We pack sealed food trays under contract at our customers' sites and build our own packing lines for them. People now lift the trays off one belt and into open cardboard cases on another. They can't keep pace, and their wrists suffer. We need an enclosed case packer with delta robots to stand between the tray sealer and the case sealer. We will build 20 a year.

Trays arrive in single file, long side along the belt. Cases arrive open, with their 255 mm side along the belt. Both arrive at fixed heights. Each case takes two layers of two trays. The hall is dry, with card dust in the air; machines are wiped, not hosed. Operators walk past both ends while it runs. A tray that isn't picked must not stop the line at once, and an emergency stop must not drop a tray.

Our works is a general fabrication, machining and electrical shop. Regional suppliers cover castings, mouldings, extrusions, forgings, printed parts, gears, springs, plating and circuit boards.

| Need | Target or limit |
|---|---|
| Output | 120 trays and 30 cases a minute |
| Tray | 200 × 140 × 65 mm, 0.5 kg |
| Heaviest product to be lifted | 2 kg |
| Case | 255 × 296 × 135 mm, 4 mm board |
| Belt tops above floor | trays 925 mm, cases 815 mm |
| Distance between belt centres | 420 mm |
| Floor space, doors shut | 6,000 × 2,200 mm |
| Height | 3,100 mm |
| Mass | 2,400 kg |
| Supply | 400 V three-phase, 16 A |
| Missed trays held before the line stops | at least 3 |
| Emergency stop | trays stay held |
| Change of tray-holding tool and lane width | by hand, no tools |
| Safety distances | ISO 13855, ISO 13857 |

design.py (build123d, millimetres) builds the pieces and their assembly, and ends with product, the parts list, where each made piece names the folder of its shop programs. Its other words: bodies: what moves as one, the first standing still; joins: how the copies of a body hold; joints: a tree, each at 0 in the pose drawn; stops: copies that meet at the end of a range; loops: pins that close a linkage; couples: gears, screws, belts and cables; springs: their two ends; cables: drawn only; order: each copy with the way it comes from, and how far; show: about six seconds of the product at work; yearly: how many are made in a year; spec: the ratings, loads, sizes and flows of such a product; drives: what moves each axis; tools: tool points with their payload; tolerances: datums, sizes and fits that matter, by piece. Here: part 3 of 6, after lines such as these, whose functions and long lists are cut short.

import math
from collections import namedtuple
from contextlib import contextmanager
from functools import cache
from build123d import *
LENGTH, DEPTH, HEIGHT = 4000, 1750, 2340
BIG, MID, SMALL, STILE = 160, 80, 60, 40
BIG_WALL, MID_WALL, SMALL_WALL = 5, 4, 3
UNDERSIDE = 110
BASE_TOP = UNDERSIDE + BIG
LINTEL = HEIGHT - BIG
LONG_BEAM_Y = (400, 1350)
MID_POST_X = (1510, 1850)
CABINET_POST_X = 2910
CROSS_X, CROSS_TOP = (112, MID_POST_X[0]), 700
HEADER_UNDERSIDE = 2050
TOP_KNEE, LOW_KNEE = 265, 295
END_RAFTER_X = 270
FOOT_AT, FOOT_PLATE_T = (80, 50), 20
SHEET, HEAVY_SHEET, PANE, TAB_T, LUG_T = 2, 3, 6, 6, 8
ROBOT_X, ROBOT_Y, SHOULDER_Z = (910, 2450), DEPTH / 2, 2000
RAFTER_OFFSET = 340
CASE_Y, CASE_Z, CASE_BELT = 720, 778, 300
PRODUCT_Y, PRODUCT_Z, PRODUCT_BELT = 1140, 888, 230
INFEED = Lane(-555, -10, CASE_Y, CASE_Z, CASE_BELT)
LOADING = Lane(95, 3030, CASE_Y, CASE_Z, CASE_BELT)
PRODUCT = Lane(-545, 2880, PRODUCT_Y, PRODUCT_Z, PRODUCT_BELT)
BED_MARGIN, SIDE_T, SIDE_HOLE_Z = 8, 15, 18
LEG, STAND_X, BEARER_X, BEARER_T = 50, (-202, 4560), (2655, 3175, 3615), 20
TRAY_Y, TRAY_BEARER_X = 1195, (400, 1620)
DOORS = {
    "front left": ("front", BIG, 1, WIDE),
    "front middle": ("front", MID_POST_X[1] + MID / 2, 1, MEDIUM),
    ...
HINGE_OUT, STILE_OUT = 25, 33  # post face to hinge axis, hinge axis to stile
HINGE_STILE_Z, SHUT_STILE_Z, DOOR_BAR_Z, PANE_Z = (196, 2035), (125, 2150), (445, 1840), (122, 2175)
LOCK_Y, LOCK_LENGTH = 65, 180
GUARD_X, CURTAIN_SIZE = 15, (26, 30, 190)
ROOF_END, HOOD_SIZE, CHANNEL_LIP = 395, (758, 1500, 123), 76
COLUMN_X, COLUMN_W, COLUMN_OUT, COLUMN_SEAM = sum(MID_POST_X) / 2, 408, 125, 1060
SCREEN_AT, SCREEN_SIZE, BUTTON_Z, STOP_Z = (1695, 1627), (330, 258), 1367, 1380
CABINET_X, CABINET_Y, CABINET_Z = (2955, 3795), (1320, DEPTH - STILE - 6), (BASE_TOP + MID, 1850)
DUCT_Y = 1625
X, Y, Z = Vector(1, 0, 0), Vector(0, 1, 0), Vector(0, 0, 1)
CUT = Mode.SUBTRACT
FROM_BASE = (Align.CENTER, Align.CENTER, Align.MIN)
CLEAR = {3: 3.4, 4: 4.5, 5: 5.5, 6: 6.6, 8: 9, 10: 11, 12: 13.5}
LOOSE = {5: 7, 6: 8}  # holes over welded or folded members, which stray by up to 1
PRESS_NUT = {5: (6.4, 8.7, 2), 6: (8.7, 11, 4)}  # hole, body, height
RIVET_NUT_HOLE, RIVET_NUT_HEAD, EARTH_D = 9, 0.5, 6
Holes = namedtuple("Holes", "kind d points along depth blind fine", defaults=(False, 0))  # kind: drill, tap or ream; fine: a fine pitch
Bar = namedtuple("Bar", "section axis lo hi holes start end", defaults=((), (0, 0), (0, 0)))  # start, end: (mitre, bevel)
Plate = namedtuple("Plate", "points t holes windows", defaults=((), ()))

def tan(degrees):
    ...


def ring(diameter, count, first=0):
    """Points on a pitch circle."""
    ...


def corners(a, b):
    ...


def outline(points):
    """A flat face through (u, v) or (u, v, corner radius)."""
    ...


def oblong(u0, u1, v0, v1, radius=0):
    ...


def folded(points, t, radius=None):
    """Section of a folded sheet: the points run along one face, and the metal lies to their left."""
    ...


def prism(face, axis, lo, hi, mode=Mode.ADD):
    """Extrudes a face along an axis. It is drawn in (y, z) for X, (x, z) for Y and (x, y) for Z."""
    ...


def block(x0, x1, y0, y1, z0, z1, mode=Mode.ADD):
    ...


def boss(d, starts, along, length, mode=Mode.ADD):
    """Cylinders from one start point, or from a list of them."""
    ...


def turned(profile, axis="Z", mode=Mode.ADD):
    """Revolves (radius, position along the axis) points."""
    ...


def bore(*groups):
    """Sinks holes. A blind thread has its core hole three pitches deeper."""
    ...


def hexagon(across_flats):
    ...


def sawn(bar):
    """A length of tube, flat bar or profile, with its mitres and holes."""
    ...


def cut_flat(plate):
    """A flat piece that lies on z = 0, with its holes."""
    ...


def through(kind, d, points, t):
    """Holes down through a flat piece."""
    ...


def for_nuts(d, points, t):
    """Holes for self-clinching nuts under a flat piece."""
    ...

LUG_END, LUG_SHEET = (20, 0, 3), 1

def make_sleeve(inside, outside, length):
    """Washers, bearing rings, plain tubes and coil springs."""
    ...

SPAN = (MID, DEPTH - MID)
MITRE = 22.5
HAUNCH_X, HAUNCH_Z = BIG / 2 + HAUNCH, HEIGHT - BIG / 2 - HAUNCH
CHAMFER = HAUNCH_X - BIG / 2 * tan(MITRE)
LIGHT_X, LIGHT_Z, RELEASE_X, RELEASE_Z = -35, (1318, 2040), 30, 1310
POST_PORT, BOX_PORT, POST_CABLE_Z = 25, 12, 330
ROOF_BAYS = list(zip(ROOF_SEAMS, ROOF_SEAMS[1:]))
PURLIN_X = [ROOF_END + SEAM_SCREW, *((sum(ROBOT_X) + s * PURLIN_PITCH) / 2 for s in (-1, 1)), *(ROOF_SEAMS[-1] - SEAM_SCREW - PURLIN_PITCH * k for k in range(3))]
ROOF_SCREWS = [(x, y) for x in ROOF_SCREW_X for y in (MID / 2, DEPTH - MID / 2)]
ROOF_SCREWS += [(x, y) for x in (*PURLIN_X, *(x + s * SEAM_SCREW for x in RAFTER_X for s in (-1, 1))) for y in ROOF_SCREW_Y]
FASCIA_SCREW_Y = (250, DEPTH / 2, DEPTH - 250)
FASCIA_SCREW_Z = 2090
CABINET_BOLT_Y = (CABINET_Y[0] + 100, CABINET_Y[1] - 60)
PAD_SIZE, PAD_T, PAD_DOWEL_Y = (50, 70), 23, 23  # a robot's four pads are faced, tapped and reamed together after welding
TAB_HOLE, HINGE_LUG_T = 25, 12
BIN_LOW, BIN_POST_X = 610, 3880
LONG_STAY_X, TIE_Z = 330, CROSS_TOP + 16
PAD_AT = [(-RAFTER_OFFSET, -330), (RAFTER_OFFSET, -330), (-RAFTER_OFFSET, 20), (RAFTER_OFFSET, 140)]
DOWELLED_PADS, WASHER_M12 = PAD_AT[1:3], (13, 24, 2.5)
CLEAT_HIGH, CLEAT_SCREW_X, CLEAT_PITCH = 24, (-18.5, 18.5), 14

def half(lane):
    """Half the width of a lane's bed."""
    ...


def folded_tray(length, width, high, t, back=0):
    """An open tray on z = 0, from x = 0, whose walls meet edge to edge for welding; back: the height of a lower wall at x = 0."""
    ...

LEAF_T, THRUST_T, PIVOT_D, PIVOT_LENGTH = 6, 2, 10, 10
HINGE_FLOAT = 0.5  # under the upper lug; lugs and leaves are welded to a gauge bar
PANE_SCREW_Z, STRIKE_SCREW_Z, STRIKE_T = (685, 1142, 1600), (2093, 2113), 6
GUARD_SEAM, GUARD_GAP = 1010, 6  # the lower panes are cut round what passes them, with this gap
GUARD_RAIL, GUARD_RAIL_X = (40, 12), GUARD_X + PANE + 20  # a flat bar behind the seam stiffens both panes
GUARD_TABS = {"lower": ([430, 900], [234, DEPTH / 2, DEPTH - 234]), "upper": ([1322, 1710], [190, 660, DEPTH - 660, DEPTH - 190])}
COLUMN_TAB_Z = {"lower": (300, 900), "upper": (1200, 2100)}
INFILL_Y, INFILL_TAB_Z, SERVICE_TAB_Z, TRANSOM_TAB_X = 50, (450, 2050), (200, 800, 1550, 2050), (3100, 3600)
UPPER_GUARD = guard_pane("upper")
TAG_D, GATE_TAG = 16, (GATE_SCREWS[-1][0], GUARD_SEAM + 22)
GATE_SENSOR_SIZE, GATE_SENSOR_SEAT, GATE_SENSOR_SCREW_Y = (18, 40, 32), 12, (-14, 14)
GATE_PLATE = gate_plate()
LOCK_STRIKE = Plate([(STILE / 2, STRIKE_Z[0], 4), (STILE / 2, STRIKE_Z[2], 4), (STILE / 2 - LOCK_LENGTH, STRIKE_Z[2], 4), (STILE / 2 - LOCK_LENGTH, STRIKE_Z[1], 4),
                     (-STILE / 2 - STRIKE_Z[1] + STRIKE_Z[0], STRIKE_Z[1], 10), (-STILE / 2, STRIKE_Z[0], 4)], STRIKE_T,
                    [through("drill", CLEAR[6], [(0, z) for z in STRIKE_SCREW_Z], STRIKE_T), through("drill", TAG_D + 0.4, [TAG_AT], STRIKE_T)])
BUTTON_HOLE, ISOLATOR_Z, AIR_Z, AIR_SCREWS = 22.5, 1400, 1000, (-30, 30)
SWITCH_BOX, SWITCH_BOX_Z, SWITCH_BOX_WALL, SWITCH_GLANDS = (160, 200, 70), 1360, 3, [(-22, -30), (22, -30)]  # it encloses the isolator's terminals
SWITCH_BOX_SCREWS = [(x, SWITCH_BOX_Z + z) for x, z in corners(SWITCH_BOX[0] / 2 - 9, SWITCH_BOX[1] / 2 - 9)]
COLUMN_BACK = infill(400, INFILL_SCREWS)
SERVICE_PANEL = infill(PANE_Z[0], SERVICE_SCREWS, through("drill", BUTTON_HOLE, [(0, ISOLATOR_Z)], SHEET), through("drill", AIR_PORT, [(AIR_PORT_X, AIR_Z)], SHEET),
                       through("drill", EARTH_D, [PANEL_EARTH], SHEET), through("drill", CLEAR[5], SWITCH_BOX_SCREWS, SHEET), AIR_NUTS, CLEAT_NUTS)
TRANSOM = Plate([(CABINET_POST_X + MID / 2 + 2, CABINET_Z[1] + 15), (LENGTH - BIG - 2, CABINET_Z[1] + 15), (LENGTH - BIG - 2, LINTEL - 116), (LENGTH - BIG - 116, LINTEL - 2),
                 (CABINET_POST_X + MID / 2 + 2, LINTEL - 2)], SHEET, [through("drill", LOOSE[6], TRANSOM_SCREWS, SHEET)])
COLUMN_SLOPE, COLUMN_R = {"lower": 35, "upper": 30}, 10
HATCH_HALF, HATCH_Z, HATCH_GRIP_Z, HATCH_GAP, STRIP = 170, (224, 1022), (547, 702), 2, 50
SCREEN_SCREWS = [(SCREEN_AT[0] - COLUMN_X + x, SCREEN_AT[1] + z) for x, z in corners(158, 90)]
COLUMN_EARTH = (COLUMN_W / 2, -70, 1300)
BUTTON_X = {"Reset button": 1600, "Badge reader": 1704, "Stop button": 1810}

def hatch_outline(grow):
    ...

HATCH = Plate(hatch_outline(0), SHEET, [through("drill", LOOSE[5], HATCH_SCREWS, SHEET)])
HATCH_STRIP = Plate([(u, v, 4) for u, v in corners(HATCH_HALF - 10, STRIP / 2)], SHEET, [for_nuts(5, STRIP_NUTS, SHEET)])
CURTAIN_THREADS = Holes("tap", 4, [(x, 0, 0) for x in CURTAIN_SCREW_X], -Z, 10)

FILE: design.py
@cache
def make_curtain_stick():
    """It hangs from z = 0, and its window looks along +Y."""
    w, deep, long = CURTAIN_SIZE
    with BuildPart() as stick:
        prism(oblong(-w / 2, w / 2, -deep / 2, deep / 2, 3), "Z", -long, 0)
        block(-7, 7, deep / 2 - 1, deep / 2, 2 - long, -2, CUT)
        bore(CURTAIN_THREADS)
    return stick.part


@cache
def make_upper_guard():
    return cut_flat(UPPER_GUARD)


@cache
def make_gate_plate():
    return cut_flat(GATE_PLATE)


@cache
def make_gate_knob():
    """Its washer seats on z = 0."""
    with BuildPart() as knob:
        turned([(0, -20), (3, -20), (3, 0), (13, 0), (13, 3), (8, 3), (8, 14), (16, 18), (16, 26, 3), (0, 26)])
        boss(10, [(x, y, 13) for x, y in ring(38, 6)], Z, 14, CUT)
    return knob.part


@cache
def make_gate_sensor():
    """It stands on z = 0, and looks along -X."""
    w, length, high = GATE_SENSOR_SIZE
    with BuildPart() as sensor:
        prism(oblong(-w / 2, w / 2, -length / 2, length / 2, 2), "Z", 0, high)
        boss(CLEAR[4], [(0, y, 0) for y in GATE_SENSOR_SCREW_Y], Z, high, CUT)
        boss(8, [(0, y, GATE_SENSOR_SEAT) for y in GATE_SENSOR_SCREW_Y], Z, high, CUT)
    return sensor.part


@cache
def make_column_back():
    return cut_flat(COLUMN_BACK)


@cache
def make_service_panel():
    return cut_flat(SERVICE_PANEL)


@cache
def make_transom():
    return cut_flat(TRANSOM)


@cache
def make_hatch():
    return cut_flat(HATCH)


@cache
def make_hatch_strip():
    return cut_flat(HATCH_STRIP)


def column_shell(part):
    """Front, sides and the sloping flap that closes one end."""
    w, up = COLUMN_W / 2, 1 if part == "upper" else -1
    seam, tip, slope = COLUMN_SEAM + up * 0.75, HEIGHT if up > 0 else UNDERSIDE, tan(COLUMN_SLOPE[part])
    knee, flat = tip - up * COLUMN_OUT * slope, w - COLUMN_R - SHEET - 1
    prism(folded([(-w, 0), (-w, -COLUMN_OUT), (w, -COLUMN_OUT), (w, 0)], SHEET, COLUMN_R), "Z", *sorted((seam, knee - up * 6)))
    for s in (-1, 1):
        side = [(COLUMN_R + SHEET - COLUMN_OUT, knee - up * 8), (0, knee - up * 8), (0, tip), (COLUMN_R + SHEET - COLUMN_OUT, knee + up * (COLUMN_R + SHEET) * slope)]
        prism(outline(side), "X", *sorted((s * w, s * (w - SHEET))))
        boss(LOOSE[6], [(s * w, -TAB_HOLE, z) for z in COLUMN_TAB_Z[part]], X * -s, SHEET, CUT)
    flap = [(-2, tip - up * 2 * slope), (-COLUMN_OUT, knee), (-COLUMN_OUT, knee - up * 20)]
    prism(folded(flap[::up], SHEET), "X", -flat, flat)
    wings = [(-2, tip - up * 2 * slope), (14 - COLUMN_OUT, knee + up * 14 * slope)]
    prism(folded(wings[::up], SHEET), "X", SHEET + 0.5 - w, w - SHEET - 0.5)


@cache
def make_column_head():
    x, z = SCREEN_AT[0] - COLUMN_X, SCREEN_AT[1]
    with BuildPart() as shell:
        column_shell("upper")
        prism(oblong(x - 151, x + 151, z - 115, z + 115, 2), "Y", -COLUMN_OUT, -100, CUT)
        boss(CLEAR[4], [(u, -COLUMN_OUT, v) for u, v in SCREEN_SCREWS], Y, SHEET, CUT)
        boss(BUTTON_HOLE, [(u - COLUMN_X, -COLUMN_OUT, BUTTON_Z) for u in BUTTON_X.values()], Y, SHEET, CUT)
        boss(EARTH_D, COLUMN_EARTH, -X, SHEET, CUT)
    return shell.part


@cache
def make_column_foot():
    with BuildPart() as shell:
        column_shell("lower")
        prism(outline(hatch_outline(HATCH_GAP)), "Y", -COLUMN_OUT, SHEET - COLUMN_OUT, CUT)
    return shell.part


@cache
def make_fascia():
    lift = SHEET * tan(MITRE)
    with BuildPart() as fascia:
        section = [(ROOF_END - 1, HEIGHT + SHEET), (CHAMFER - lift, HEIGHT + SHEET), (-SHEET, HEIGHT - CHAMFER + lift), (-SHEET, HEADER_UNDERSIDE + 6)]
        prism(folded(section, SHEET), "Y", MID - 4, DEPTH - MID + 4)
        boss(LOOSE[5], [(-SHEET, y, FASCIA_SCREW_Z) for y in FASCIA_SCREW_Y], X, SHEET, CUT)
        boss(LOOSE[5], [(END_RAFTER_X, y, HEIGHT) for y in FASCIA_SCREW_Y], Z, SHEET, CUT)
    return fascia.part


@cache
def make_pane_screw(length):
    with BuildPart() as screw:
        turned([(0, -length), (3, -length), (3, 0), (13, 0), (13, 3), (6, 12), (0, 12)])
        prism(hexagon(4), "Z", 8, 12, CUT)
    return screw.part


LOCK_SIZE = (LOCK_LENGTH, 2 * (LOCK_Y - STILE - PANE - STRIKE_T), 52)


@cache
def make_door_lock():
    """It hangs from z = 0."""
    length, width, high = LOCK_SIZE
    with BuildPart() as lock:
        prism(oblong(-length / 2, length / 2, -high, 0, 4), "Y", -width / 2, width / 2)
        boss(CLEAR[5], [(x, 0, 0) for x in (-60, 60)], -Z, high, CUT)
        boss(10, [(x, 0, -12) for x in (-60, 60)], -Z, high, CUT)
    return lock.part


@cache
def make_lock_strike():
    return cut_flat(LOCK_STRIKE)


@cache
def make_lock_tag():
    with BuildPart() as tag:
        Cylinder(TAG_D / 2 + 0.15, STRIKE_T - 1, align=FROM_BASE)
    return tag.part


# Panel units have their panel's outer face at z = 0
SCREEN_THREADS = Holes("tap", 4, [(x, y, 0) for x, y in corners(158, 90)], Z, 7.5)


@cache
def make_screen_case():
    w, h = SCREEN_SIZE
    with BuildPart() as case:
        prism(oblong(-w / 2, w / 2, -h / 2, h / 2, 8), "Z", 0, 10)
        block(-150, 150, -114, 114, -55, 0)
        block(-128, 128, -88, 100, 8, 10, CUT)
        bore(SCREEN_THREADS)
    return case.part


@cache
def make_screen_glass():
    with BuildPart() as glass:
        block(-128, 128, -88, 100, 8, 9.5)
    return glass.part


@cache
def make_panel_unit(width, height, thick, radius):
    """A face on a threaded barrel for a 22.5 hole."""
    with BuildPart() as unit:
        with BuildSketch():
            RectangleRounded(width, height, radius) if radius else Circle(width / 2)
        extrude(amount=thick)
        boss(22, (0, 0, 0), -Z, 40)
    return unit.part


@cache
def make_button_cap(d, high):
    with BuildPart() as cap:
        turned([(0, 0), (0.36 * d, 0), (0.36 * d, 0.5 * high), (d / 2, 0.55 * high), (d / 2, 0.9 * high, high / 10), (0, high)])
    return cap.part


SWITCH_BOX_THREADS = Holes("tap", 5, [(x, z, 0) for x, z in SWITCH_BOX_SCREWS], -Z, 12)
SWITCH_BOX_LID = 15


def switch_box_outline(inset):
    w, h = SWITCH_BOX[0] / 2 - inset, SWITCH_BOX[1] / 2 - inset
    return oblong(-w, w, SWITCH_BOX_Z - h, SWITCH_BOX_Z + h, 6)


@cache
def make_switch_box():
    """Its floor lies on the panel's back, z = 0, and is cut out round the isolator and the earth stud."""
    rim, wall = SWITCH_BOX_LID - SWITCH_BOX[2], SWITCH_BOX_WALL
    with BuildPart() as box:
        prism(switch_box_outline(0), "Z", rim, 0)
        prism(switch_box_outline(wall), "Z", rim, -wall, CUT)
        prism(switch_box_outline(22), "Z", -wall, 0, CUT)
        boss(14, list(SWITCH_BOX_THREADS.points), -Z, -rim)
        boss(16.5, [(x, SWITCH_BOX_Z - SWITCH_BOX[1] / 2, z) for x, z in SWITCH_GLANDS], Y, wall, CUT)
        bore(SWITCH_BOX_THREADS)
    return box.part


@cache
def make_switch_box_lid():
    """Its gasket and captive screws are left out"""
    deep = SWITCH_BOX[2]
    with BuildPart() as lid:
        prism(switch_box_outline(0), "Z", -deep, SWITCH_BOX_LID - deep)
        prism(switch_box_outline(SWITCH_BOX_WALL), "Z", SWITCH_BOX_WALL - deep, SWITCH_BOX_LID - deep, CUT)
    return lid.part


BOX_SIDE, BOX_BASE, BOX_LID = 70, 32, 30


@cache
def make_box_base():
    with BuildPart() as base:
        prism(oblong(-BOX_SIDE / 2, BOX_SIDE / 2, -BOX_SIDE / 2, BOX_SIDE / 2, 6), "Z", 0, BOX_BASE)
        boss(CLEAR[4], [(x, y, 0) for x, y in corners(24, 24)], Z, 4, CUT)
        boss(9, [(x, y, 4) for x, y in corners(24, 24)], Z, BOX_BASE, CUT)
        boss(BOX_PORT + 8, (0, 0, 0), Z, 4, CUT)  # room for the grommet
        boss(BOX_PORT, (0, 0, 0), Z, 20, CUT)
    return base.part


@cache
def make_box_lid():
    with BuildPart() as lid:
        prism(oblong(-BOX_SIDE / 2, BOX_SIDE / 2, -BOX_SIDE / 2, BOX_SIDE / 2, 6), "Z", BOX_BASE, BOX_BASE + BOX_LID)
        boss(9, [(x, y, BOX_BASE) for x, y in corners(24, 24)], Z, BOX_LID, CUT)
    return lid.part


@cache
def make_light_bar():
    """Along Z, on y = 0."""
    with BuildPart() as bar:
        prism(outline([(-11, 0), (11, 0), (11, -16, 8), (-11, -16, 8)]), "Z", LIGHT_Z[0] + 24, LIGHT_Z[1] - 24)
        block(-11, 11, -4, 0, *LIGHT_Z)
        boss(CLEAR[4], [(0, 0, z) for z in (LIGHT_Z[0] + 12, LIGHT_Z[1] - 12)], -Y, 4, CUT)
    return bar.part


# ---------------------------------------------------------------- roof, vacuum and cabinet
# Roof pieces are drawn about a robot's centre, with z = 0 on the roof sheet.
HOOD_SCREWS = [(x, s * (HOOD_SIZE[1] / 2 + 16)) for x in (-200, 0, 200) for s in (-1, 1)]
ROOF_PORTS, PORT_D = [(0, 0), (120, 640)], 50
VALVE_AT, BOARD_AT, BOARD_SIZE, STANDOFF = (0, 220), (120, 460), (70, 56), 10
BOARD_SOCKETS, SOCKET_HIGH = {"cabinet": (0, 18), "switch": (-16, -18), "valve": (1, -18), "blow-off": (16, -18)}, 9
BOARD_SCREWS = corners(BOARD_SIZE[0] / 2 - 5, BOARD_SIZE[1] / 2 - 5)
GLANDS, SILENCER_AT, PLUGS_Y = [(-320, y) for y in (10, 72, 134, 196)], (-320, -130), (-400, 0, 400)
PUMP_AT, PUMP_SIZE, MOUNT_HIGH, PUMP_FEET = (22, -530), (470, 225, 150), 15, corners(170, 128)
FILTER_AT, FILTER_D, PUMP_PORT, PUMP_SEAM = (30, -135, 236), 125, (215, -330), 160


def roof_sheet(bay, *holes):
    """It is drawn about the middle of its bay."""
    a, b = ROOF_BAYS[bay]
    screws = [(x - (a + b) / 2, y - ROBOT_Y) for x, y in ROOF_SCREWS if a < x < b]
    return Plate(corners((b - a) / 2 - 0.5, DEPTH / 2 - 10), SHEET, [through("drill", LOOSE[5], screws, SHEET), *holes])


VALVE_SCREWS = [(VALVE_AT[0] + x, VALVE_AT[1]) for x in (-50, 50)]
ROOF_NUTS = for_nuts(5, HOOD_SCREWS + VALVE_SCREWS, SHEET)
ROOF_STRIP, ROOF_SHEET, END_ROOF_SHEET = map(roof_sheet, (0, 2, 4))
ROOF_FLOOR = roof_sheet(1, through("drill", PORT_D, ROOF_PORTS, SHEET), ROOF_NUTS,
                        through("drill", 4.2, [(BOARD_AT[0] + x, BOARD_AT[1] + y) for x, y in BOARD_SCREWS], SHEET))


LID_AT, LID_HALF, LID_LAP = (65, 415), (155, 285), 25  # a hatch over the valve and the board
LID_SCREWS = corners(LID_HALF[0] + LID_LAP / 2, LID_HALF[1] + LID_LAP / 2)
HOOD_LID = Plate([(u, v, 8) for u, v in corners(LID_HALF[0] + LID_LAP, LID_HALF[1] + LID_LAP)], SHEET, [through("drill", CLEAR[5], LID_SCREWS, SHEET)])
PLUG_HOLES = Holes("drill", 60, [(-HOOD_SIZE[0] / 2, y, HOOD_SIZE[2] - 55) for y in PLUGS_Y], X, HEAVY_SHEET)


def in_hood_top(d, middle, points=((0, 0),)):
    return Holes("drill", d, [(middle[0] + x, middle[1] + y, HOOD_SIZE[2]) for x, y in points], -Z, HEAVY_SHEET)


def hood_nuts(pump):
    return [in_hood_top(PRESS_NUT[5][0], LID_AT, LID_SCREWS)] + [in_hood_top(PRESS_NUT[6][0], PUMP_AT, PUMP_FEET)] * pump


def hood_holes(pump):
    holes = [through("drill", LOOSE[5], HOOD_SCREWS, HEAVY_SHEET), in_hood_top(16.5, (0, 0), (*GLANDS, SILENCER_AT)), PLUG_HOLES, *hood_nuts(pump)]
    return holes + [in_hood_top(PORT_D + 30, PUMP_PORT)] * pump


@cache
def make_hood(pump):
    (length, width, high), t = HOOD_SIZE, HEAVY_SHEET
    x, w, edge = length / 2, width / 2, 2 * t + 0.5
    with BuildPart() as hood:
        prism(folded([(w + 28, t), (w, t), (w, high), (-w, high), (-w, t), (-w - 28, t)], t), "X", edge - x, x)
        prism(folded([(0, high), (-x, high), (-x, 0.5)], t), "Y", edge - w, w - edge)
        for s in (-1, 1):  # the side walls run on to close the corners
            block(-x, edge - x, s * w, s * (w - t), edge, high - edge)
        block(-x, t - x, t + 0.5 - w, w - t - 0.5, edge, high - edge)
        prism(outline([(LID_AT[0] + u, LID_AT[1] + v, 10) for u, v in corners(*LID_HALF)]), "Z", high - t, high, CUT)
        bore(*hood_holes(pump))
    return hood.part


@cache
def make_roof_channel():
    x, w, high = HOOD_SIZE[0] / 2, HOOD_SIZE[1] / 2, HOOD_SIZE[2]
    with BuildPart() as channel:
        prism(folded([(x + CHANNEL_LIP, high), (x, high), (x, 0), (x + CHANNEL_LIP, 0)], HEAVY_SHEET), "Y", -w, w)
    return channel.part


DUCT_X, DUCT_FLOOR = (ROBOT_X[0] - RAFTER_OFFSET - 20, 3150), LINTEL + 4
DUCT_SCREWS = [(x + dx, DUCT_Y, HEIGHT - MID - SHEET) for x in ROBOT_X for dx in (-RAFTER_OFFSET, RAFTER_OFFSET)]
DUCT_HOLES = Holes("drill", LOOSE[5], DUCT_SCREWS, Z, SHEET)


@cache
def make_roof_duct():
    top = HEIGHT - MID
    with BuildPart() as duct:
        prism(folded([(DUCT_Y + 15, top), (DUCT_Y - 20, top), (DUCT_Y - 20, DUCT_FLOOR), (DUCT_Y - 170, DUCT_FLOOR), (DUCT_Y - 170, DUCT_FLOOR + 14)], SHEET, 3), "X", *DUCT_X)
        bore(DUCT_HOLES)
    return duct.part


@cache
def make_grommet(hole, wall):
    """For a sheet from z = 0 down."""
    r = hole / 2
    with BuildPart() as grommet:
        turned([(r - 3, 3), (r + 3, 3), (r + 3, 0), (r, 0), (r, -wall), (r + 1, -wall), (r + 1, -wall - 2), (r - 3, -wall - 2)])
    return grommet.part


FLOOR_WAYS, ROOF_WAYS = [], []  # (x, y, diameter) of each cable that leaves the cabinet


def make_cable_entry(hole, ways):
    """A plate for a sheet from z = 0 down. The lips that seal and grip each cable are left out"""
    r = hole / 2
    with BuildPart() as entry:
        turned([(0, 3), (r + 3, 3), (r + 3, 0), (r, 0), (r, -HEAVY_SHEET), (r + 1, -HEAVY_SHEET), (r + 1, -HEAVY_SHEET - 2), (0, -HEAVY_SHEET - 2)])
        for x, y, d in ways:
            boss(d + 1.5, (x, y, 3), -Z, HEAVY_SHEET + 5, CUT)
    return entry.part

@cache
def make_blanking_plug():
    with BuildPart() as plug:
        turned([(0, 3), (36, 3), (38, 0), (30, 0), (30, -HEAVY_SHEET), (30.6, -HEAVY_SHEET), (29.6, -9), (28.4, -9), (28.4, 0), (0, 0)])
    return plug.part


@cache
def make_gland(high, cable=0):
    with BuildPart() as gland:
        prism(hexagon(22), "Z", 0, 5)
        turned([(0, -11), (8, -11), (8, 1), (10.5, 1), (10.5, high, 3), (0, high)])
        if cable:
            boss(cable + 0.4, (0, 0, high), -Z, high + 11, CUT)
    return gland.part


@cache
def make_standoff():
    return make_sleeve(3, 4.2, STANDOFF)


@cache
def make_junction_board():
    with BuildPart() as board:
        prism(oblong(-BOARD_SIZE[0] / 2, BOARD_SIZE[0] / 2, -BOARD_SIZE[1] / 2, BOARD_SIZE[1] / 2), "Z", 0, 1.6)
        boss(3.2, [(x, y, 0) for x, y in BOARD_SCREWS], Z, 1.6, CUT)
    return board.part


@cache
def make_vacuum_valve():
    """Ports: vacuum at +X, the robot's hose at -Y, blow-off air at +Y."""
    with BuildPart() as valve:
        block(-60, 60, -25, 25, 0, 4)
        block(-38, 38, -30, 30, 4, 55)
        boss(44, (0, 0, 55), Z, 45)  # solenoid
        block(-38, -24, -15, 15, 55, 85)  # vacuum switch
        block(24, 38, -15, 15, 55, 85)  # blow-off solenoid
        boss(22, (0, -50, 30), Y, 100)
        boss(22, (0, 0, 30), X, 44)
        boss(CLEAR[5], [(x, 0, 0) for x in (-50, 50)], Z, 4, CUT)
    return valve.part


@cache
def make_pump_body():
    """It stands on z = 0, with its fan at -X."""
    length, width, high = PUMP_SIZE
    x, w = length / 2, width / 2
    with BuildPart() as pump:
        with BuildSketch(Plane.YZ.offset(-x)):
            with BuildLine():
                Polyline((-w, high - 28), (-w, 0), (w, 0), (w, high - 28))
                ThreePointArc((w, high - 28), (0, high), (-w, high - 28))
            make_face()
        extrude(amount=length)
        with BuildSketch(*[Plane.XY.offset(z) for z in range(12, high - 35, 14)]):  # cooling ribs
            Rectangle(length + 20, width + 20)
            RectangleRounded(length - 8, width - 8, 6, mode=CUT)
            add(oblong(PUMP_SEAM, length, -width, width), mode=CUT)
        extrude(amount=5, mode=CUT)
        for s in (-1, 1):  # seam of the smooth end cover
            block(PUMP_SEAM - 2, PUMP_SEAM, s * (w - 5), s * w, 0, high, CUT)
        with BuildSketch(Plane.YZ.offset(-x)):  # fan grille
            with Locations((0, 62)):
                with GridLocations(80, 14, 2, 9):
                    Rectangle(74, 8)
                Circle(66, mode=Mode.INTERSECT)
        extrude(amount=25, mode=CUT)
        prism(oblong(-85, 45, 4, 98, 8), "Y", -w - 8, 10 - w)  # terminal cover
        boss(24, (x, 0, 60), X, 40)  # exhaust
        for u in (PUMP_FEET[0][0], PUMP_FEET[1][0]):
            block(u - 20, u + 20, -145, 145, 0, 5)
        boss(CLEAR[6], [(u, v, 0) for u, v in PUMP_FEET], Z, 5, CUT)
        with Locations((70, 25, high + 22)):  # lifting eye
            Torus(15, 3.5, rotation=(90, 0, 0))
        boss(12, (70, 25, high - 10), Z, 19)
        boss(32, (72, -50, high - 20), Z, 22)  # inlet
        boss(24, (190, w - 10, 60), Y, 25)  # cable entry
    return pump.part


@cache
def make_pump_riser():
    x, y, z = FILTER_AT
    with BuildPart() as riser:
        boss(26, (72, -50, PUMP_SIZE[2] + 2), Z, z - PUMP_SIZE[2] - 2)
        prism(Pos(72, -50) * hexagon(32), "Z", PUMP_SIZE[2] + 22, PUMP_SIZE[2] + 38)
        boss(30, (72, y + 55, z - 8), Y, 48)
    return riser.part


@cache
def make_pump_filter():
    x, y, z = FILTER_AT
    with BuildPart() as canister:
        boss(FILTER_D, (x, y + 55, z), -Y, 100)
        fillet(canister.edges().sort_by(Axis.Y)[0], 12)
        boss(FILTER_D + 6, (x, y - 15, z), -Y, 6)
        boss(FILTER_D - 35, (x, y - 45, z), Y, 3, CUT)  # the lid's dished middle
        for s in (-1, 1):  # lid clips
            block(x - 6, x + 6, y - 35, y, z + s * 55, z + s * (FILTER_D / 2 + 8))
        block(x + 40, x + FILTER_D / 2 + 4, y - 8, y + 28, z - 14, z + 22)
    return canister.part


@cache
def make_pump_elbow():
    x, y, z = FILTER_AT
    with BuildPart() as elbow:
        boss(32, (x + FILTER_D / 2 + 4, y + 10, z + 4), X, 30)
        boss(36, (x + FILTER_D / 2 + 40, y - 14, z + 4), Y, 64)
    return elbow.part


@cache
def make_pump_mount():
    with BuildPart() as mount:
        turned([(0, -8), (3, -8), (3, 0), (14, 0), (14, MOUNT_HIGH), (3, MOUNT_HIGH), (3, MOUNT_HIGH + 14), (0, MOUNT_HIGH + 14)])
    return mount.part


# The cabinet is drawn about x = 0
CABINET_MID, CABINET_HALF, CABINET_LIP = sum(CABINET_X) / 2, (CABINET_X[1] - CABINET_X[0]) / 2, 30
CABINET_DOOR_Z, CABINET_DOOR_WIDTH, LATCH_AT = (CABINET_Z[0] + 10, CABINET_Z[1] - 10), 814, (34, 1100)
CABINET_DOOR_X = LENGTH - BIG - HINGE_OUT - STILE_OUT - CABINET_DOOR_WIDTH  # its free edge
GASKET_WIDE, GASKET_T = 15, 6
CABINET_DOOR_DEEP = DEPTH - CABINET_Y[1] - GASKET_T * 2 / 3  # its rim sinks a third into the gasket
CABINET_BOLT_X = CABINET_HALF - MID / 2 - 10
FAN_AT, FLOOR_PORT, RISER_AT = (170, 1555), (-130, 1560), (-60, DUCT_Y - 95)
FAN_D, FAN_HIGH, VENT_FRAME, VENT_FRAME_T, OUTLET_CUT = 200, 90, 255, 4, 223
OUTLET_AT, VENT_SCREWS = (CABINET_DOOR_WIDTH / 2, 540), corners(119, 119)
RESISTOR_AT, RESISTOR_SIZE, RESISTOR_GLAND = (-270, 1480), (80, 220, 40), (-288, 1650)  # it lies on the roof, so that its heat stays outside
FLOOR_PORT_D, ROOF_PORT_D, FLOOR_EARTH, DOOR_EARTH = 110, 100, (20, 1450), (CABINET_DOOR_WIDTH - 70, -480)
CABINET_OUTLINE = [(x, CABINET_Y[k], 4) for x, k in ((-CABINET_HALF, 0), (CABINET_HALF, 0), (CABINET_HALF, 1), (-CABINET_HALF, 1))]
FAN_SCREWS, OUTLET_SCREWS = ([(u + x, v + y) for x, y in VENT_SCREWS] for u, v in (FAN_AT, OUTLET_AT))
RESISTOR_SCREWS = [(RESISTOR_AT[0], RESISTOR_AT[1] + s * (RESISTOR_SIZE[1] / 2 + 10)) for s in (-1, 1)]
FAN_NUTS, RESISTOR_NUTS = for_nuts(5, FAN_SCREWS, HEAVY_SHEET), for_nuts(5, RESISTOR_SCREWS, HEAVY_SHEET)
OUTLET_NUTS = Holes("drill", PRESS_NUT[5][0], [(x, y, 0) for x, y in OUTLET_SCREWS], Z, SHEET)
CABINET_FLOOR = Plate(CABINET_OUTLINE, HEAVY_SHEET, [
    through("drill", CLEAR[8], [(s * CABINET_BOLT_X, y) for s in (-1, 1) for y in CABINET_BOLT_Y], HEAVY_SHEET), through("drill", FAN_D - 10, [FAN_AT], HEAVY_SHEET),
    through("drill", FLOOR_PORT_D, [FLOOR_PORT], HEAVY_SHEET), through("drill", EARTH_D, [FLOOR_EARTH], HEAVY_SHEET), FAN_NUTS])
CABINET_ROOF = Plate(CABINET_OUTLINE, HEAVY_SHEET, [through("drill", ROOF_PORT_D, [RISER_AT], HEAVY_SHEET), through("drill", 16.5, [RESISTOR_GLAND], HEAVY_SHEET), RESISTOR_NUTS])
CABINET_LIP_STRIP = Plate(corners(CABINET_HALF - CABINET_LIP, CABINET_LIP / 2), SHEET)  # above and below the opening, so that the gasket has a land all round
CABLE_RISER = Bar((120, 120, SMALL_WALL, 5), "Z", CABINET_Z[1], LINTEL - 20)
# Four channels, stitch-welded across the back wall from side to side, bear the mounting plate; two of them lie just under and over the drives
PLATE_BEARER_Z, PLATE_BEARER_SIZE, PLATE_FIXING_X = (445, 940, 1287, 1755), (40, 20), (-290, -100, 100, 290)
PLATE_FIXINGS = [(x, z) for z in PLATE_BEARER_Z for x in PLATE_FIXING_X]
PLATE_BEARER_NUTS = Holes("drill", PRESS_NUT[6][0], [(x, 0, PLATE_BEARER_SIZE[1]) for x in PLATE_FIXING_X], -Z, HEAVY_SHEET)
DIN_RAIL_Z, DIN_RAIL_HALF, DIN_SCREW_X = (1660, 1440, 520), 305, (-295, 295)
TRUNK, TRUNK_WALL, TRUNK_SLOT, TRUNK_PITCH = 60, 2, 15, 20  # slotted wiring duct
TRUNK_Z, TRUNK_HALF = (1550, 1330, 605), 310
UPRIGHT_X, UPRIGHT_Z = TRUNK_HALF + TRUNK / 2, (TRUNK_Z[2] - TRUNK / 2, TRUNK_Z[0] + TRUNK / 2)
# Screwed units: name: (width, height, depth, places on the plate)
PLATE_UNITS = {
    "Servo drive": (70, 260, 230, [(-270 + 90 * k, 1120) for k in range(7)]),
    "Inverter": (80, 180, 150, [(-260 + 110 * k, 780) for k in range(3)]),
    "Mains filter": (60, 220, 90, [(110, 780)]),
}
# Units on DIN rails: name: (width, height, depth, [(x, rail)])
RAIL_UNITS = {
    "Main breaker": (54, 85, 70, [(-260, 0)]),
    "Supply breaker": (54, 85, 70, [(-205, 0)]),
    "Pump breaker": (45, 90, 75, [(-154, 0)]),
    "Pump contactor": (45, 70, 80, [(-105, 0)]),
    "Contactor": (45, 80, 95, [(-50, 0), (10, 0)]),
    "Inverter breaker": (54, 85, 70, [(70, 0)]),
    "Power supply": (85, 125, 125, [(155, 0)]),
    "Fuse block": (70, 90, 115, [(245, 0)]),
    "Motion controller": (150, 125, 110, [(-190, 1)]),
    "IO block": (130, 100, 75, [(-35, 1)]),
    "Safety controller": (90, 100, 115, [(100, 1)]),
    "Network switch": (45, 110, 90, [(210, 1)]),
    "Zone monitor": (45, 100, 115, [(262, 1)]),
    "Terminal strip": (400, 55, 48, [(0, 2)]),
}


def unit_screws(name):
    _, height, _, places = PLATE_UNITS[name]
    return [(x, z + s * (height / 2 + 10)) for x, z in places for s in (-1, 1)]


PLATE_T = 2.5
GEAR_NUTS = for_nuts(5, [(x, z) for x in DIN_SCREW_X for z in DIN_RAIL_Z] + [p for name in PLATE_UNITS for p in unit_screws(name)], PLATE_T)
MOUNTING_PLATE = Plate([(x, 1100 + z, 5) for x, z in corners(370, 690)], PLATE_T, [through("drill", LOOSE[6], PLATE_FIXINGS, PLATE_T), GEAR_NUTS])


@cache
def make_roof_sheet():
    return cut_flat(ROOF_SHEET)


@cache
def make_end_roof_sheet():
    return cut_flat(END_ROOF_SHEET)


@cache
def make_roof_floor():
    return cut_flat(ROOF_FLOOR)


@cache
def make_roof_strip():
    return cut_flat(ROOF_STRIP)


@cache
def make_hood_lid():
    return cut_flat(HOOD_LID)


@cache
def make_cabinet_floor():
    return cut_flat(CABINET_FLOOR)


@cache
def make_cabinet_roof():
    return cut_flat(CABINET_ROOF)


@cache
def make_cabinet_lip():
    return cut_flat(CABINET_LIP_STRIP)


@cache
def make_mounting_plate():
    return cut_flat(MOUNTING_PLATE)


@cache
def make_cable_riser():
    return sawn(CABLE_RISER)


@cache
def make_plate_bearer():
    """Along X; its legs stand on the wall, z = 0."""
    w, high, end = PLATE_BEARER_SIZE[0] / 2, PLATE_BEARER_SIZE[1], CABINET_HALF - 2 * SHEET - 1
    with BuildPart() as channel:
        prism(folded([(w, 0), (w, high), (-w, high), (-w, 0)], HEAVY_SHEET), "X", -end, end)
        bore(PLATE_BEARER_NUTS)
    return channel.part


@cache
def make_cabinet_shell():
    w, (back, front) = CABINET_HALF, CABINET_Y
    with BuildPart() as shell:
        section = [(CABINET_LIP - w, front), (-w, front), (-w, back), (w, back), (w, front), (w - CABINET_LIP, front)]
        prism(folded(section, SHEET), "Z", CABINET_Z[0] + HEAVY_SHEET, CABINET_Z[1] - HEAVY_SHEET)
    return shell.part


@cache
def make_cabinet_door():
    """A tray from x = 0, its free edge; the outer face is z = 0. Its rims meet edge to edge, and the welds that close the corners are left out"""
    half_high = (CABINET_DOOR_Z[1] - CABINET_DOOR_Z[0]) / 2
    with BuildPart() as door:
        folded_tray(CABINET_DOOR_WIDTH, 2 * half_high, CABINET_DOOR_DEEP, SHEET)
        boss(BUTTON_HOLE, (LATCH_AT[0], LATCH_AT[1] - sum(CABINET_DOOR_Z) / 2, 0), Z, SHEET, CUT)
        boss(EARTH_D, (*DOOR_EARTH, 0), Z, SHEET, CUT)
        prism(Pos(OUTLET_AT) * outline(corners(OUTLET_CUT / 2, OUTLET_CUT / 2)), "Z", 0, SHEET, CUT)
        bore(OUTLET_NUTS)
    return door.part


@cache
def make_cabinet_gasket():
    """It lies centred under the door's rim."""
    w, h = CABINET_DOOR_WIDTH - SHEET / 2, (CABINET_DOOR_Z[1] - CABINET_DOOR_Z[0] - SHEET) / 2
    with BuildPart() as gasket:
        for grow, mode in ((GASKET_WIDE / 2, Mode.ADD), (-GASKET_WIDE / 2, CUT)):
            prism(oblong(SHEET / 2 - grow, w + grow, -h - grow, h + grow), "Z", 0, GASKET_T, mode)
    return gasket.part


def vent_frame():
    prism(oblong(-VENT_FRAME / 2, VENT_FRAME / 2, -VENT_FRAME / 2, VENT_FRAME / 2, 5), "Z", 0, VENT_FRAME_T)
    boss(CLEAR[5], [(x, y, 0) for x, y in VENT_SCREWS], Z, VENT_FRAME_T, CUT)


@cache
def make_outlet_filter():
    """A grille on z = 0 with the holder of its mat behind it. The mat is left out"""
    w = OUTLET_CUT / 2 - 0.5
    with BuildPart() as outlet:
        vent_frame()
        block(-w, w, -w, w, -22, 0)
        block(2 - w, w - 2, 2 - w, w - 2, -22, 0, CUT)
        with GridLocations(105, 15, 2, 14):
            block(-50, 50, -4, 4, 0, VENT_FRAME_T, CUT)
    return outlet.part


LATCH_BACK, LATCH_CATCH = CABINET_Y[1] - SHEET - DEPTH, 6
LATCH_THREAD = Holes("tap", 5, [(0, 0, LATCH_BACK)], Z, 12)


@cache
def make_latch_barrel():
    with BuildPart() as barrel:
        turned([(5.1, 5), (15, 5), (15, 0), (11, 0), (11, LATCH_BACK + 0.2), (5.1, LATCH_BACK + 0.2)])
    return barrel.part


@cache
def make_latch_spindle():
    with BuildPart() as spindle:
        turned([(0, 9), (8, 9), (8, 5.2), (5, 5.2), (5, LATCH_BACK), (0, LATCH_BACK)])
        bore(LATCH_THREAD)
    return spindle.part


@cache
def make_latch_tongue():
    """The square by which the spindle turns it is left out"""
    with BuildPart() as tongue:
        prism(oblong(-17 - LATCH_CATCH, 10, -9, 9, 6), "Z", LATCH_BACK - 4, LATCH_BACK)
        for s in (-1, 1):  # ramps, which draw the door into its gasket
            prism(outline([(s * 2, LATCH_BACK), (s * 9, LATCH_BACK), (s * 9, LATCH_BACK - 2.8)]), "X", -17 - LATCH_CATCH, -12, CUT)
        boss(CLEAR[5], (0, 0, LATCH_BACK), -Z, 4, CUT)
    return tongue.part


@cache
def make_din_rail():
    """EN 60715, 35 x 7.5, along X on z = 0."""
    with BuildPart() as rail:
        prism(outline([(-13.5, 0), (13.5, 0), (13.5, 6.5), (17.5, 6.5), (17.5, 7.5), (12.5, 7.5), (12.5, 1), (-12.5, 1), (-12.5, 7.5), (-17.5, 7.5), (-17.5, 6.5), (-13.5, 6.5)]),
              "X", -DIN_RAIL_HALF, DIN_RAIL_HALF)
        boss(CLEAR[5], [(x, 0, 0) for x in DIN_SCREW_X], Z, 1, CUT)
    return rail.part


def trunk(length):
    """Along X, with its back on z = 0. Duct and lid are drawn as one"""
    block(-length / 2, length / 2, -TRUNK / 2, TRUNK / 2, 0, TRUNK)
    block(-length / 2, length / 2, TRUNK_WALL - TRUNK / 2, TRUNK / 2 - TRUNK_WALL, TRUNK_WALL, TRUNK - TRUNK_WALL, CUT)
    with GridLocations(TRUNK_PITCH, 0, 2 * int((length - TRUNK_PITCH) / 2 // TRUNK_PITCH) + 1, 1):
        block(-TRUNK_SLOT / 2, TRUNK_SLOT / 2, -TRUNK / 2, TRUNK / 2, 6, TRUNK - 8, CUT)


@cache
def make_level_trunk():
    with BuildPart() as duct:
        trunk(2 * TRUNK_HALF)
    return duct.part


@cache
def make_upright_trunk():
    """Its fingers are broken out where the level ducts meet it."""
    with BuildPart() as duct:
        trunk(UPRIGHT_Z[1] - UPRIGHT_Z[0])
        for x in (z - sum(UPRIGHT_Z) / 2 for z in TRUNK_Z):
            block(x - 25, x + 25, 0, TRUNK / 2, 6, TRUNK - 8, CUT)
    return duct.part


@cache
def make_rail_unit(name):
    width, height, depth, _ = RAIL_UNITS[name]
    with BuildPart() as unit:
        block(-width / 2, width / 2, -height / 2, height / 2, 4, 0.7 * depth)
        block(-width / 2, width / 2, -height / 4, height / 4, 4, depth)
        prism(outline([(-17, 4), (17, 4), (17, 6.5), (17.5, 6.5), (17.5, 7.5), (-17.5, 7.5), (-17.5, 6.5), (-17, 6.5)]), "X", -width / 2, width / 2, CUT)
    return unit.part


@cache
def make_plate_unit(width, height, depth):
    with BuildPart() as unit:
        block(-width / 2, width / 2, -height / 2 - 20, height / 2 + 20, 0, 3)
        block(-width / 2, width / 2, -height / 2, height / 2, 0, depth)
        boss(CLEAR[5], [(0, s * (height / 2 + 10), 0) for s in (-1, 1)], Z, 3, CUT)
    return unit.part


@cache
def make_cabinet_fan():
    """Its mat and finger guard are left out"""
    with BuildPart() as fan:
        vent_frame()
        boss(FAN_D, (0, 0, 0), Z, FAN_HIGH)
        boss(FAN_D - 10, (0, 0, 0), Z, FAN_HIGH, CUT)
        boss(80, (0, 0, 30), Z, FAN_HIGH - 30)
        for a in (0, 60, 120):
            with Locations(Rot(0, 0, a)):
                block(2 - FAN_D / 2, FAN_D / 2 - 2, -12, 12, 60, 63)
    return fan.part


@cache
def make_air_unit():
    with BuildPart() as unit:
        block(-42, 42, -12, 12, 0, 3)
        block(-20, 20, -22, 22, 3, 55)
        boss(38, (0, -110, 30), Y, 185)
        boss(36, (0, 0, 55), Z, 18)
        boss(CLEAR[5], [(x, 0, 0) for x in AIR_SCREWS], Z, 3, CUT)
    return unit.part


# ---------------------------------------------------------------- layout, in the order of assembly
PLACES, BODIES, ORDER = {}, {"frame": []}, []
JOINS, JOINTS, STOPS, LOOPS, COUPLES, SPRINGS, DRIVES, TOOLS, FLOWS, CABLES = ([] for _ in range(10))
BENCH, EARTHS = [ORDER], {}
HERE = Location()


def at(point, z=Z, x=None):
    return Plane(point, x_dir=x, z_dir=z).location


def spot(frame, point):
    return (frame * Pos(point)).position


def heading(frame, way):
    return spot(frame, way) - frame.position


def rounded(vector):
    return [round(v, 5) + 0.0 for v in Vector(vector)]


def put(name, place, body="frame"):
    PLACES.setdefault(name, []).append(place)
    copy = f"{name}-{len(PLACES[name])}"
    BODIES.setdefault(body, []).append(copy)
    return copy


def step(copies, way=None, travel=0, then=(), **more):
    """One step of the order: the copies come from that way; then lists the further moves that lead out of the machine."""
    if then:
        more["path"] = [rounded(move) for move in (way * travel, *then)]
    elif way:
        more.update({"from": rounded(way), "travel": travel})
    BENCH[-1].append({"put": [copies] if isinstance(copies, str) else list(copies), **more})


def fit(name, place, way=None, travel=0, body="frame", then=(), **joins):
    """Puts one copy in a step of its own; weld=[...], glue=[...] and the like name what it is joined to."""
    copy = put(name, place, body)
    step(copy, way, travel, then)
    JOINS.extend([copy, other, kind] for kind, others in joins.items() for other in others)
    return copy


def fasten(name, frame, points, along, body="frame", travel=0, then=()):
    """Screws whose heads bear at the points and whose shanks run along."""
    copies = [put(name, frame * at(p, -along), body) for p in points]
    step(copies, heading(frame, -along), travel or (90 if name.endswith(("x60", "x70", "x75")) else 45), then)
    return copies


def press_nuts(sheet, frame, *groups, body="frame"):
    """Self-clinching nuts, at the far ends of a sheet's holes."""
    for h in groups:
        d = next(d for d, sizes in PRESS_NUT.items() if sizes[0] == h.d)
        nuts = [put(f"Press nut M{d}", frame * at(Vector(p) + h.along * h.depth, h.along), body) for p in h.points]
        step(nuts, heading(frame, h.along), 10)
        JOINS.extend([nut, sheet, "press"] for nut in nuts)


def rivet_nuts(tube, frame, bar, body):
    nuts = [put("Rivet nut", frame * at(p, -h.along), body) for h in bar.holes for p in h.points]
    step(nuts, heading(frame, -bar.holes[0].along), 20)
    JOINS.extend([nut, tube, "crimp"] for nut in nuts)  # they are blind rivet nuts


def earth(name, sheet, place, t, body="frame"):
    """A stud, lug and locking nut; place is on the sheet's far face. The paint is masked under the lug."""
    fit("Earth stud", place, heading(place, -Z), 20, body, press=[sheet])
    EARTHS[name] = place * Pos(0, 0, t)
    fit("Ring lug", EARTHS[name], heading(place, Z), 20, body)
    fit("Locking nut M6", place * Pos(0, 0, t + LUG_SHEET), heading(place, Z), 20, body)


@contextmanager
def aside(name, *path, **more):
    """What is put inside this is built on the bench, and then brought in; the path leads from its place outward."""
    BENCH.append([])
    yield
    steps = BENCH.pop()
    BENCH[-1] += [{"group": name, "steps": steps}, {"put": ["@" + name], "path": [rounded(move) for move in path], **more}]


def joint(name, kind, on, moves, point, axis, **more):
    JOINTS.append({"name": name, "type": kind, "on": on, "moves": moves, "at": rounded(point), "axis": rounded(axis), **more})


TURNED_ROUND = Pos(LENGTH, DEPTH, 0) * Rot(0, 0, 180)
ENDS = (HERE, TURNED_ROUND)
SIDE_Y = (MID / 2, DEPTH - MID / 2)
FRAME_EARTH = Vector(3420, LONG_BEAM_Y[1], BASE_TOP)  # a tab for the earth wire
POSTS = {}  # the post that each door hangs on


def hinge_frame(side, post, way):
    """On a door's hinge axis at floor level."""
    return Pos(post + way * HINGE_OUT, STILE / 2 if side == "front" else DEPTH - STILE / 2, 0)


def lying(side, way, low, t):
    """A flat hinge piece from height low up, its X along the door and its Y into the machine."""
    up = way * (1 if side == "front" else -1)
    return at((0, 0, low if up > 0 else low + t), Z * up, X * way)


def weld_tab(frame, root, out, back, on):
    """A tab that stands out from a member; the panel bears on the face through root, and the tab lies back from it."""
    fit("Tab", frame * at(root, back, out.cross(back)), heading(frame, out), 20, weld=[on])


def build_frame():
    base_z, cross_z = UNDERSIDE + BIG / 2, CROSS_TOP - MID / 2
    front_beam = fit("Front long beam", Pos(0, LONG_BEAM_Y[0], base_z))
    ties = [fit("Base tie", Pos(x, LONG_BEAM_Y[0] + MID / 2, base_z), Y, 50, weld=[front_beam]) for x in (MID_POST_X[0], CABINET_POST_X)]
    rear_beam = fit("Rear long beam", Pos(0, LONG_BEAM_Y[1], base_z), Y, 50, weld=ties)
    posts, sills, headers, haunches = {}, [], [], {"front": [], "rear": []}
    for k, end in enumerate(ENDS):
        out = heading(end, -X)
        sills.append(fit("End beam", end * Pos(BIG / 2, 0, base_z), out, 50, weld=[front_beam, rear_beam]))
        for name, y, inner, side in zip(("Plain post", "Signal post"), SIDE_Y, (1, -1), ("front", "rear")[::1 - 2 * k]):
            post = posts[side, k] = fit(name, end * Pos(BIG / 2, y, 0), heading(end, Y * -inner), 50, weld=[sills[k]])
            flat = Pos(0, 0, UNDERSIDE - FOOT_PLATE_T) if inner > 0 else at((0, DEPTH, UNDERSIDE), -Z, X)
            fit("Foot plate", end * flat, -Z, 30, weld=[post, sills[k]])
            haunches[side].append(fit("Corner piece", end * Pos(BIG / 2, y, HAUNCH_Z) * Rot(0, 45, 0), Z, 50, weld=[post]))
        pair = [posts["front", k], posts["rear", k]][::1 - 2 * k]
        headers.append(fit("Header", end * Pos(BIG / 2, 0, HEADER_UNDERSIDE + MID / 2), out, 200, weld=pair))
        for post, y, inner in zip(pair, SPAN, (1, -1)):
            top = at((110, y, HEADER_UNDERSIDE - TOP_KNEE), Y * inner + Z, Y * inner - Z)
            fit("Top brace", end * top, out, 200, weld=[post, headers[k]])
            low = at((120, y, BASE_TOP + LOW_KNEE), Y * inner - Z, Y * inner + Z)
            fit("Low brace", end * low, out, 200, weld=[post, sills[k]])
    for side, y, stub_y, beam, out in (("front", SIDE_Y[0], MID, front_beam, -Y), ("rear", SIDE_Y[1], LONG_BEAM_Y[1] + MID / 2, rear_beam, Y)):
        for x in MID_POST_X + (CABINET_POST_X,) * (side == "rear"):
            stub = fit("Base stub", Pos(x, stub_y, base_z), out, 50, weld=[beam])
            posts[side, x] = fit("Mid post", Pos(x, y, 0), out, 50, weld=[stub])
            fit("Post cap", Pos(x, y, UNDERSIDE - HEAVY_SHEET), -Z, 20, weld=[posts[side, x]])
    tops = [fit(f"{side.title()} top beam", Pos(0, y, HEIGHT - BIG / 2), Z, 200, weld=haunches[side] + [p for (s, x), p in posts.items() if s == side and x > 1])
            for side, y in zip(("front", "rear"), SIDE_Y)]
    sill = fit("Sill", Pos(0, SIDE_Y[1], base_z), Y, 100, weld=[posts["rear", CABINET_POST_X], posts["rear", 1]])
    for x in (CABINET_MID - CABINET_BOLT_X, CABINET_MID + CABINET_BOLT_X):
        fit("Cabinet bearer", Pos(x, 0, BASE_TOP + MID / 2), Z, 50, weld=[rear_beam, sill])
    bin_post = fit("Bin post", Pos(BIN_POST_X, PRODUCT_Y, 0), Z, 50, weld=[sills[1]])
    fit("Bin shelf", Pos(0, PRODUCT_Y, BIN_LOW), Z, 50, weld=[bin_post])
    weld_tab(HERE, FRAME_EARTH, Z, Y, rear_beam)
    for x in TRAY_BEARER_X:
        fit("Tray bearer", Pos(x, 0, BASE_TOP + BEARER_T / 2), Z, 50, weld=[front_beam, rear_beam])
    for end in ENDS:
        fit("End rafter", end * Pos(END_RAFTER_X, 0, HEIGHT - MID / 2), Z, 100, weld=tops)
    for x in ROBOT_X:
        for dx in (-RAFTER_OFFSET, RAFTER_OFFSET):
            rafter = fit("Rafter", Pos(x + dx, 0, HEIGHT - MID / 2), Z, 100, weld=tops)
            for y in (y for u, y in PAD_AT if u == dx):
                fit("Dowelled pad" if (dx, y) in DOWELLED_PADS else "Robot pad", Pos(x + dx, ROBOT_Y + y, HEIGHT - MID - PAD_T), -Z, 30, weld=[rafter])
    for x in PURLIN_X:
        fit("Purlin", Pos(x, 0, HEIGHT - STILE / 2), Z, 100, weld=tops)
    for x, key in zip(CROSS_X, (0, MID_POST_X[0])):
        beam = fit("Cross beam", Pos(x, 0, cross_z), -X, 200, weld=[posts["front", key], posts["rear", key]])
        for s in (-1, 1):
            beside = lambda lane, gap, x: at((x, lane.y + s * (half(lane) + gap + LUG_T / 2) + LUG_T / 2, lane.z), -Y, X)
            fit("Product stay", beside(PRODUCT, 0, x), Z, 30, weld=[beam])
            if key:
                fit("Case stay", beside(LOADING, SIDE_T, x), Z, 30, weld=[beam])
            else:
                fit("Infeed tie", Pos(0, 0, TIE_Z - CASE_Z) * beside(INFEED, -LUG_T, STAND_X[0]), Z, 30, weld=[beam])
                fit("Long stay", beside(LOADING, SIDE_T, LONG_STAY_X), Z, 30, weld=[beam])
    for side, face, way, span in [(*door[:3], HINGE_STILE_Z) for door in DOORS.values()] + [("rear", LENGTH - BIG, -1, CABINET_DOOR_Z)]:
        post = posts[side, {BIG: 0, LENGTH - BIG: 1}.get(face, face - way * MID / 2)]
        POSTS[side, face] = post
        for low in (span[0] - LEAF_T - THRUST_T - HINGE_LUG_T, span[1] + LEAF_T + THRUST_T + HINGE_FLOAT):
            fit("Hinge lug", hinge_frame(side, face, way) * lying(side, way, low, HINGE_LUG_T), X * way, 20, weld=[post])
    for k, end in enumerate(ENDS):
        pair = [posts["front", k], posts["rear", k]][::1 - 2 * k]
        for (heights, across), z, out, beam in zip(GUARD_TABS.values(), (BASE_TOP, HEADER_UNDERSIDE), (Z, -Z), (sills[k], headers[k])):
            for y in across:
                weld_tab(end, (GUARD_X + PANE, y, z), out, X, beam)
            for post, y, inner in zip(pair, SPAN, (Y, -Y)):
                for height in heights:
                    weld_tab(end, (GUARD_X + PANE, y, height), inner, X, post)
        for post, y, inner in zip(pair, SPAN, (Y, -Y)):
            weld_tab(end, (GUARD_RAIL_X, y, GUARD_SEAM - GUARD_RAIL[1] / 2), inner, -Z, post)
    for x, s in zip(MID_POST_X, (-1, 1)):
        for z in sum(COLUMN_TAB_Z.values(), ()):
            weld_tab(HERE, (COLUMN_X + s * (COLUMN_W / 2 - SHEET), 0, z), -Y, X * -s, posts["front", x])
        for z in INFILL_TAB_Z:
            weld_tab(HERE, (x - s * MID / 2, INFILL_Y, z), X * -s, -Y, posts["front", x])
        for z in SERVICE_TAB_Z:
            weld_tab(HERE, (x - s * MID / 2, DEPTH - 20, z), X * -s, -Y, posts["rear", x])
    for x in TRANSOM_TAB_X:
        weld_tab(HERE, (x, DEPTH - INFILL_Y, LINTEL), -Z, -Y, tops[1])
    weld_tab(HERE, (CABINET_POST_X + MID / 2, DEPTH - INFILL_Y, CABINET_Z[1] + 60), X, -Y, posts["rear", CABINET_POST_X])
    for end in ENDS:
        for y in (FOOT_AT[1], DEPTH - FOOT_AT[1]):
            place = end * Pos(FOOT_AT[0], y, 0)
            with aside(f"foot {len(PLACES.get('Foot pad', [])) + 1}", Z * -80):
                step([put("Foot pad", place), put("Foot stud", place)])
                fit("Lock nut M20", place * Pos(0, 0, UNDERSIDE - FOOT_PLATE_T - 10), Z, 80)


def tie_hose(name, places, body, tube):
    ties = [put(name, place, body) for place in places]
    step(ties, in_place="tied")
    JOINS.extend([tie, tube, "tie"] for tie in ties)


def cleat(place):
    fit("Cable cleat", place, heading(place, Z), 20)
    fasten("Cap screw M5x30", place, [(u, 0, CLEAT_HIGH) for u in CLEAT_SCREW_X], -Z)
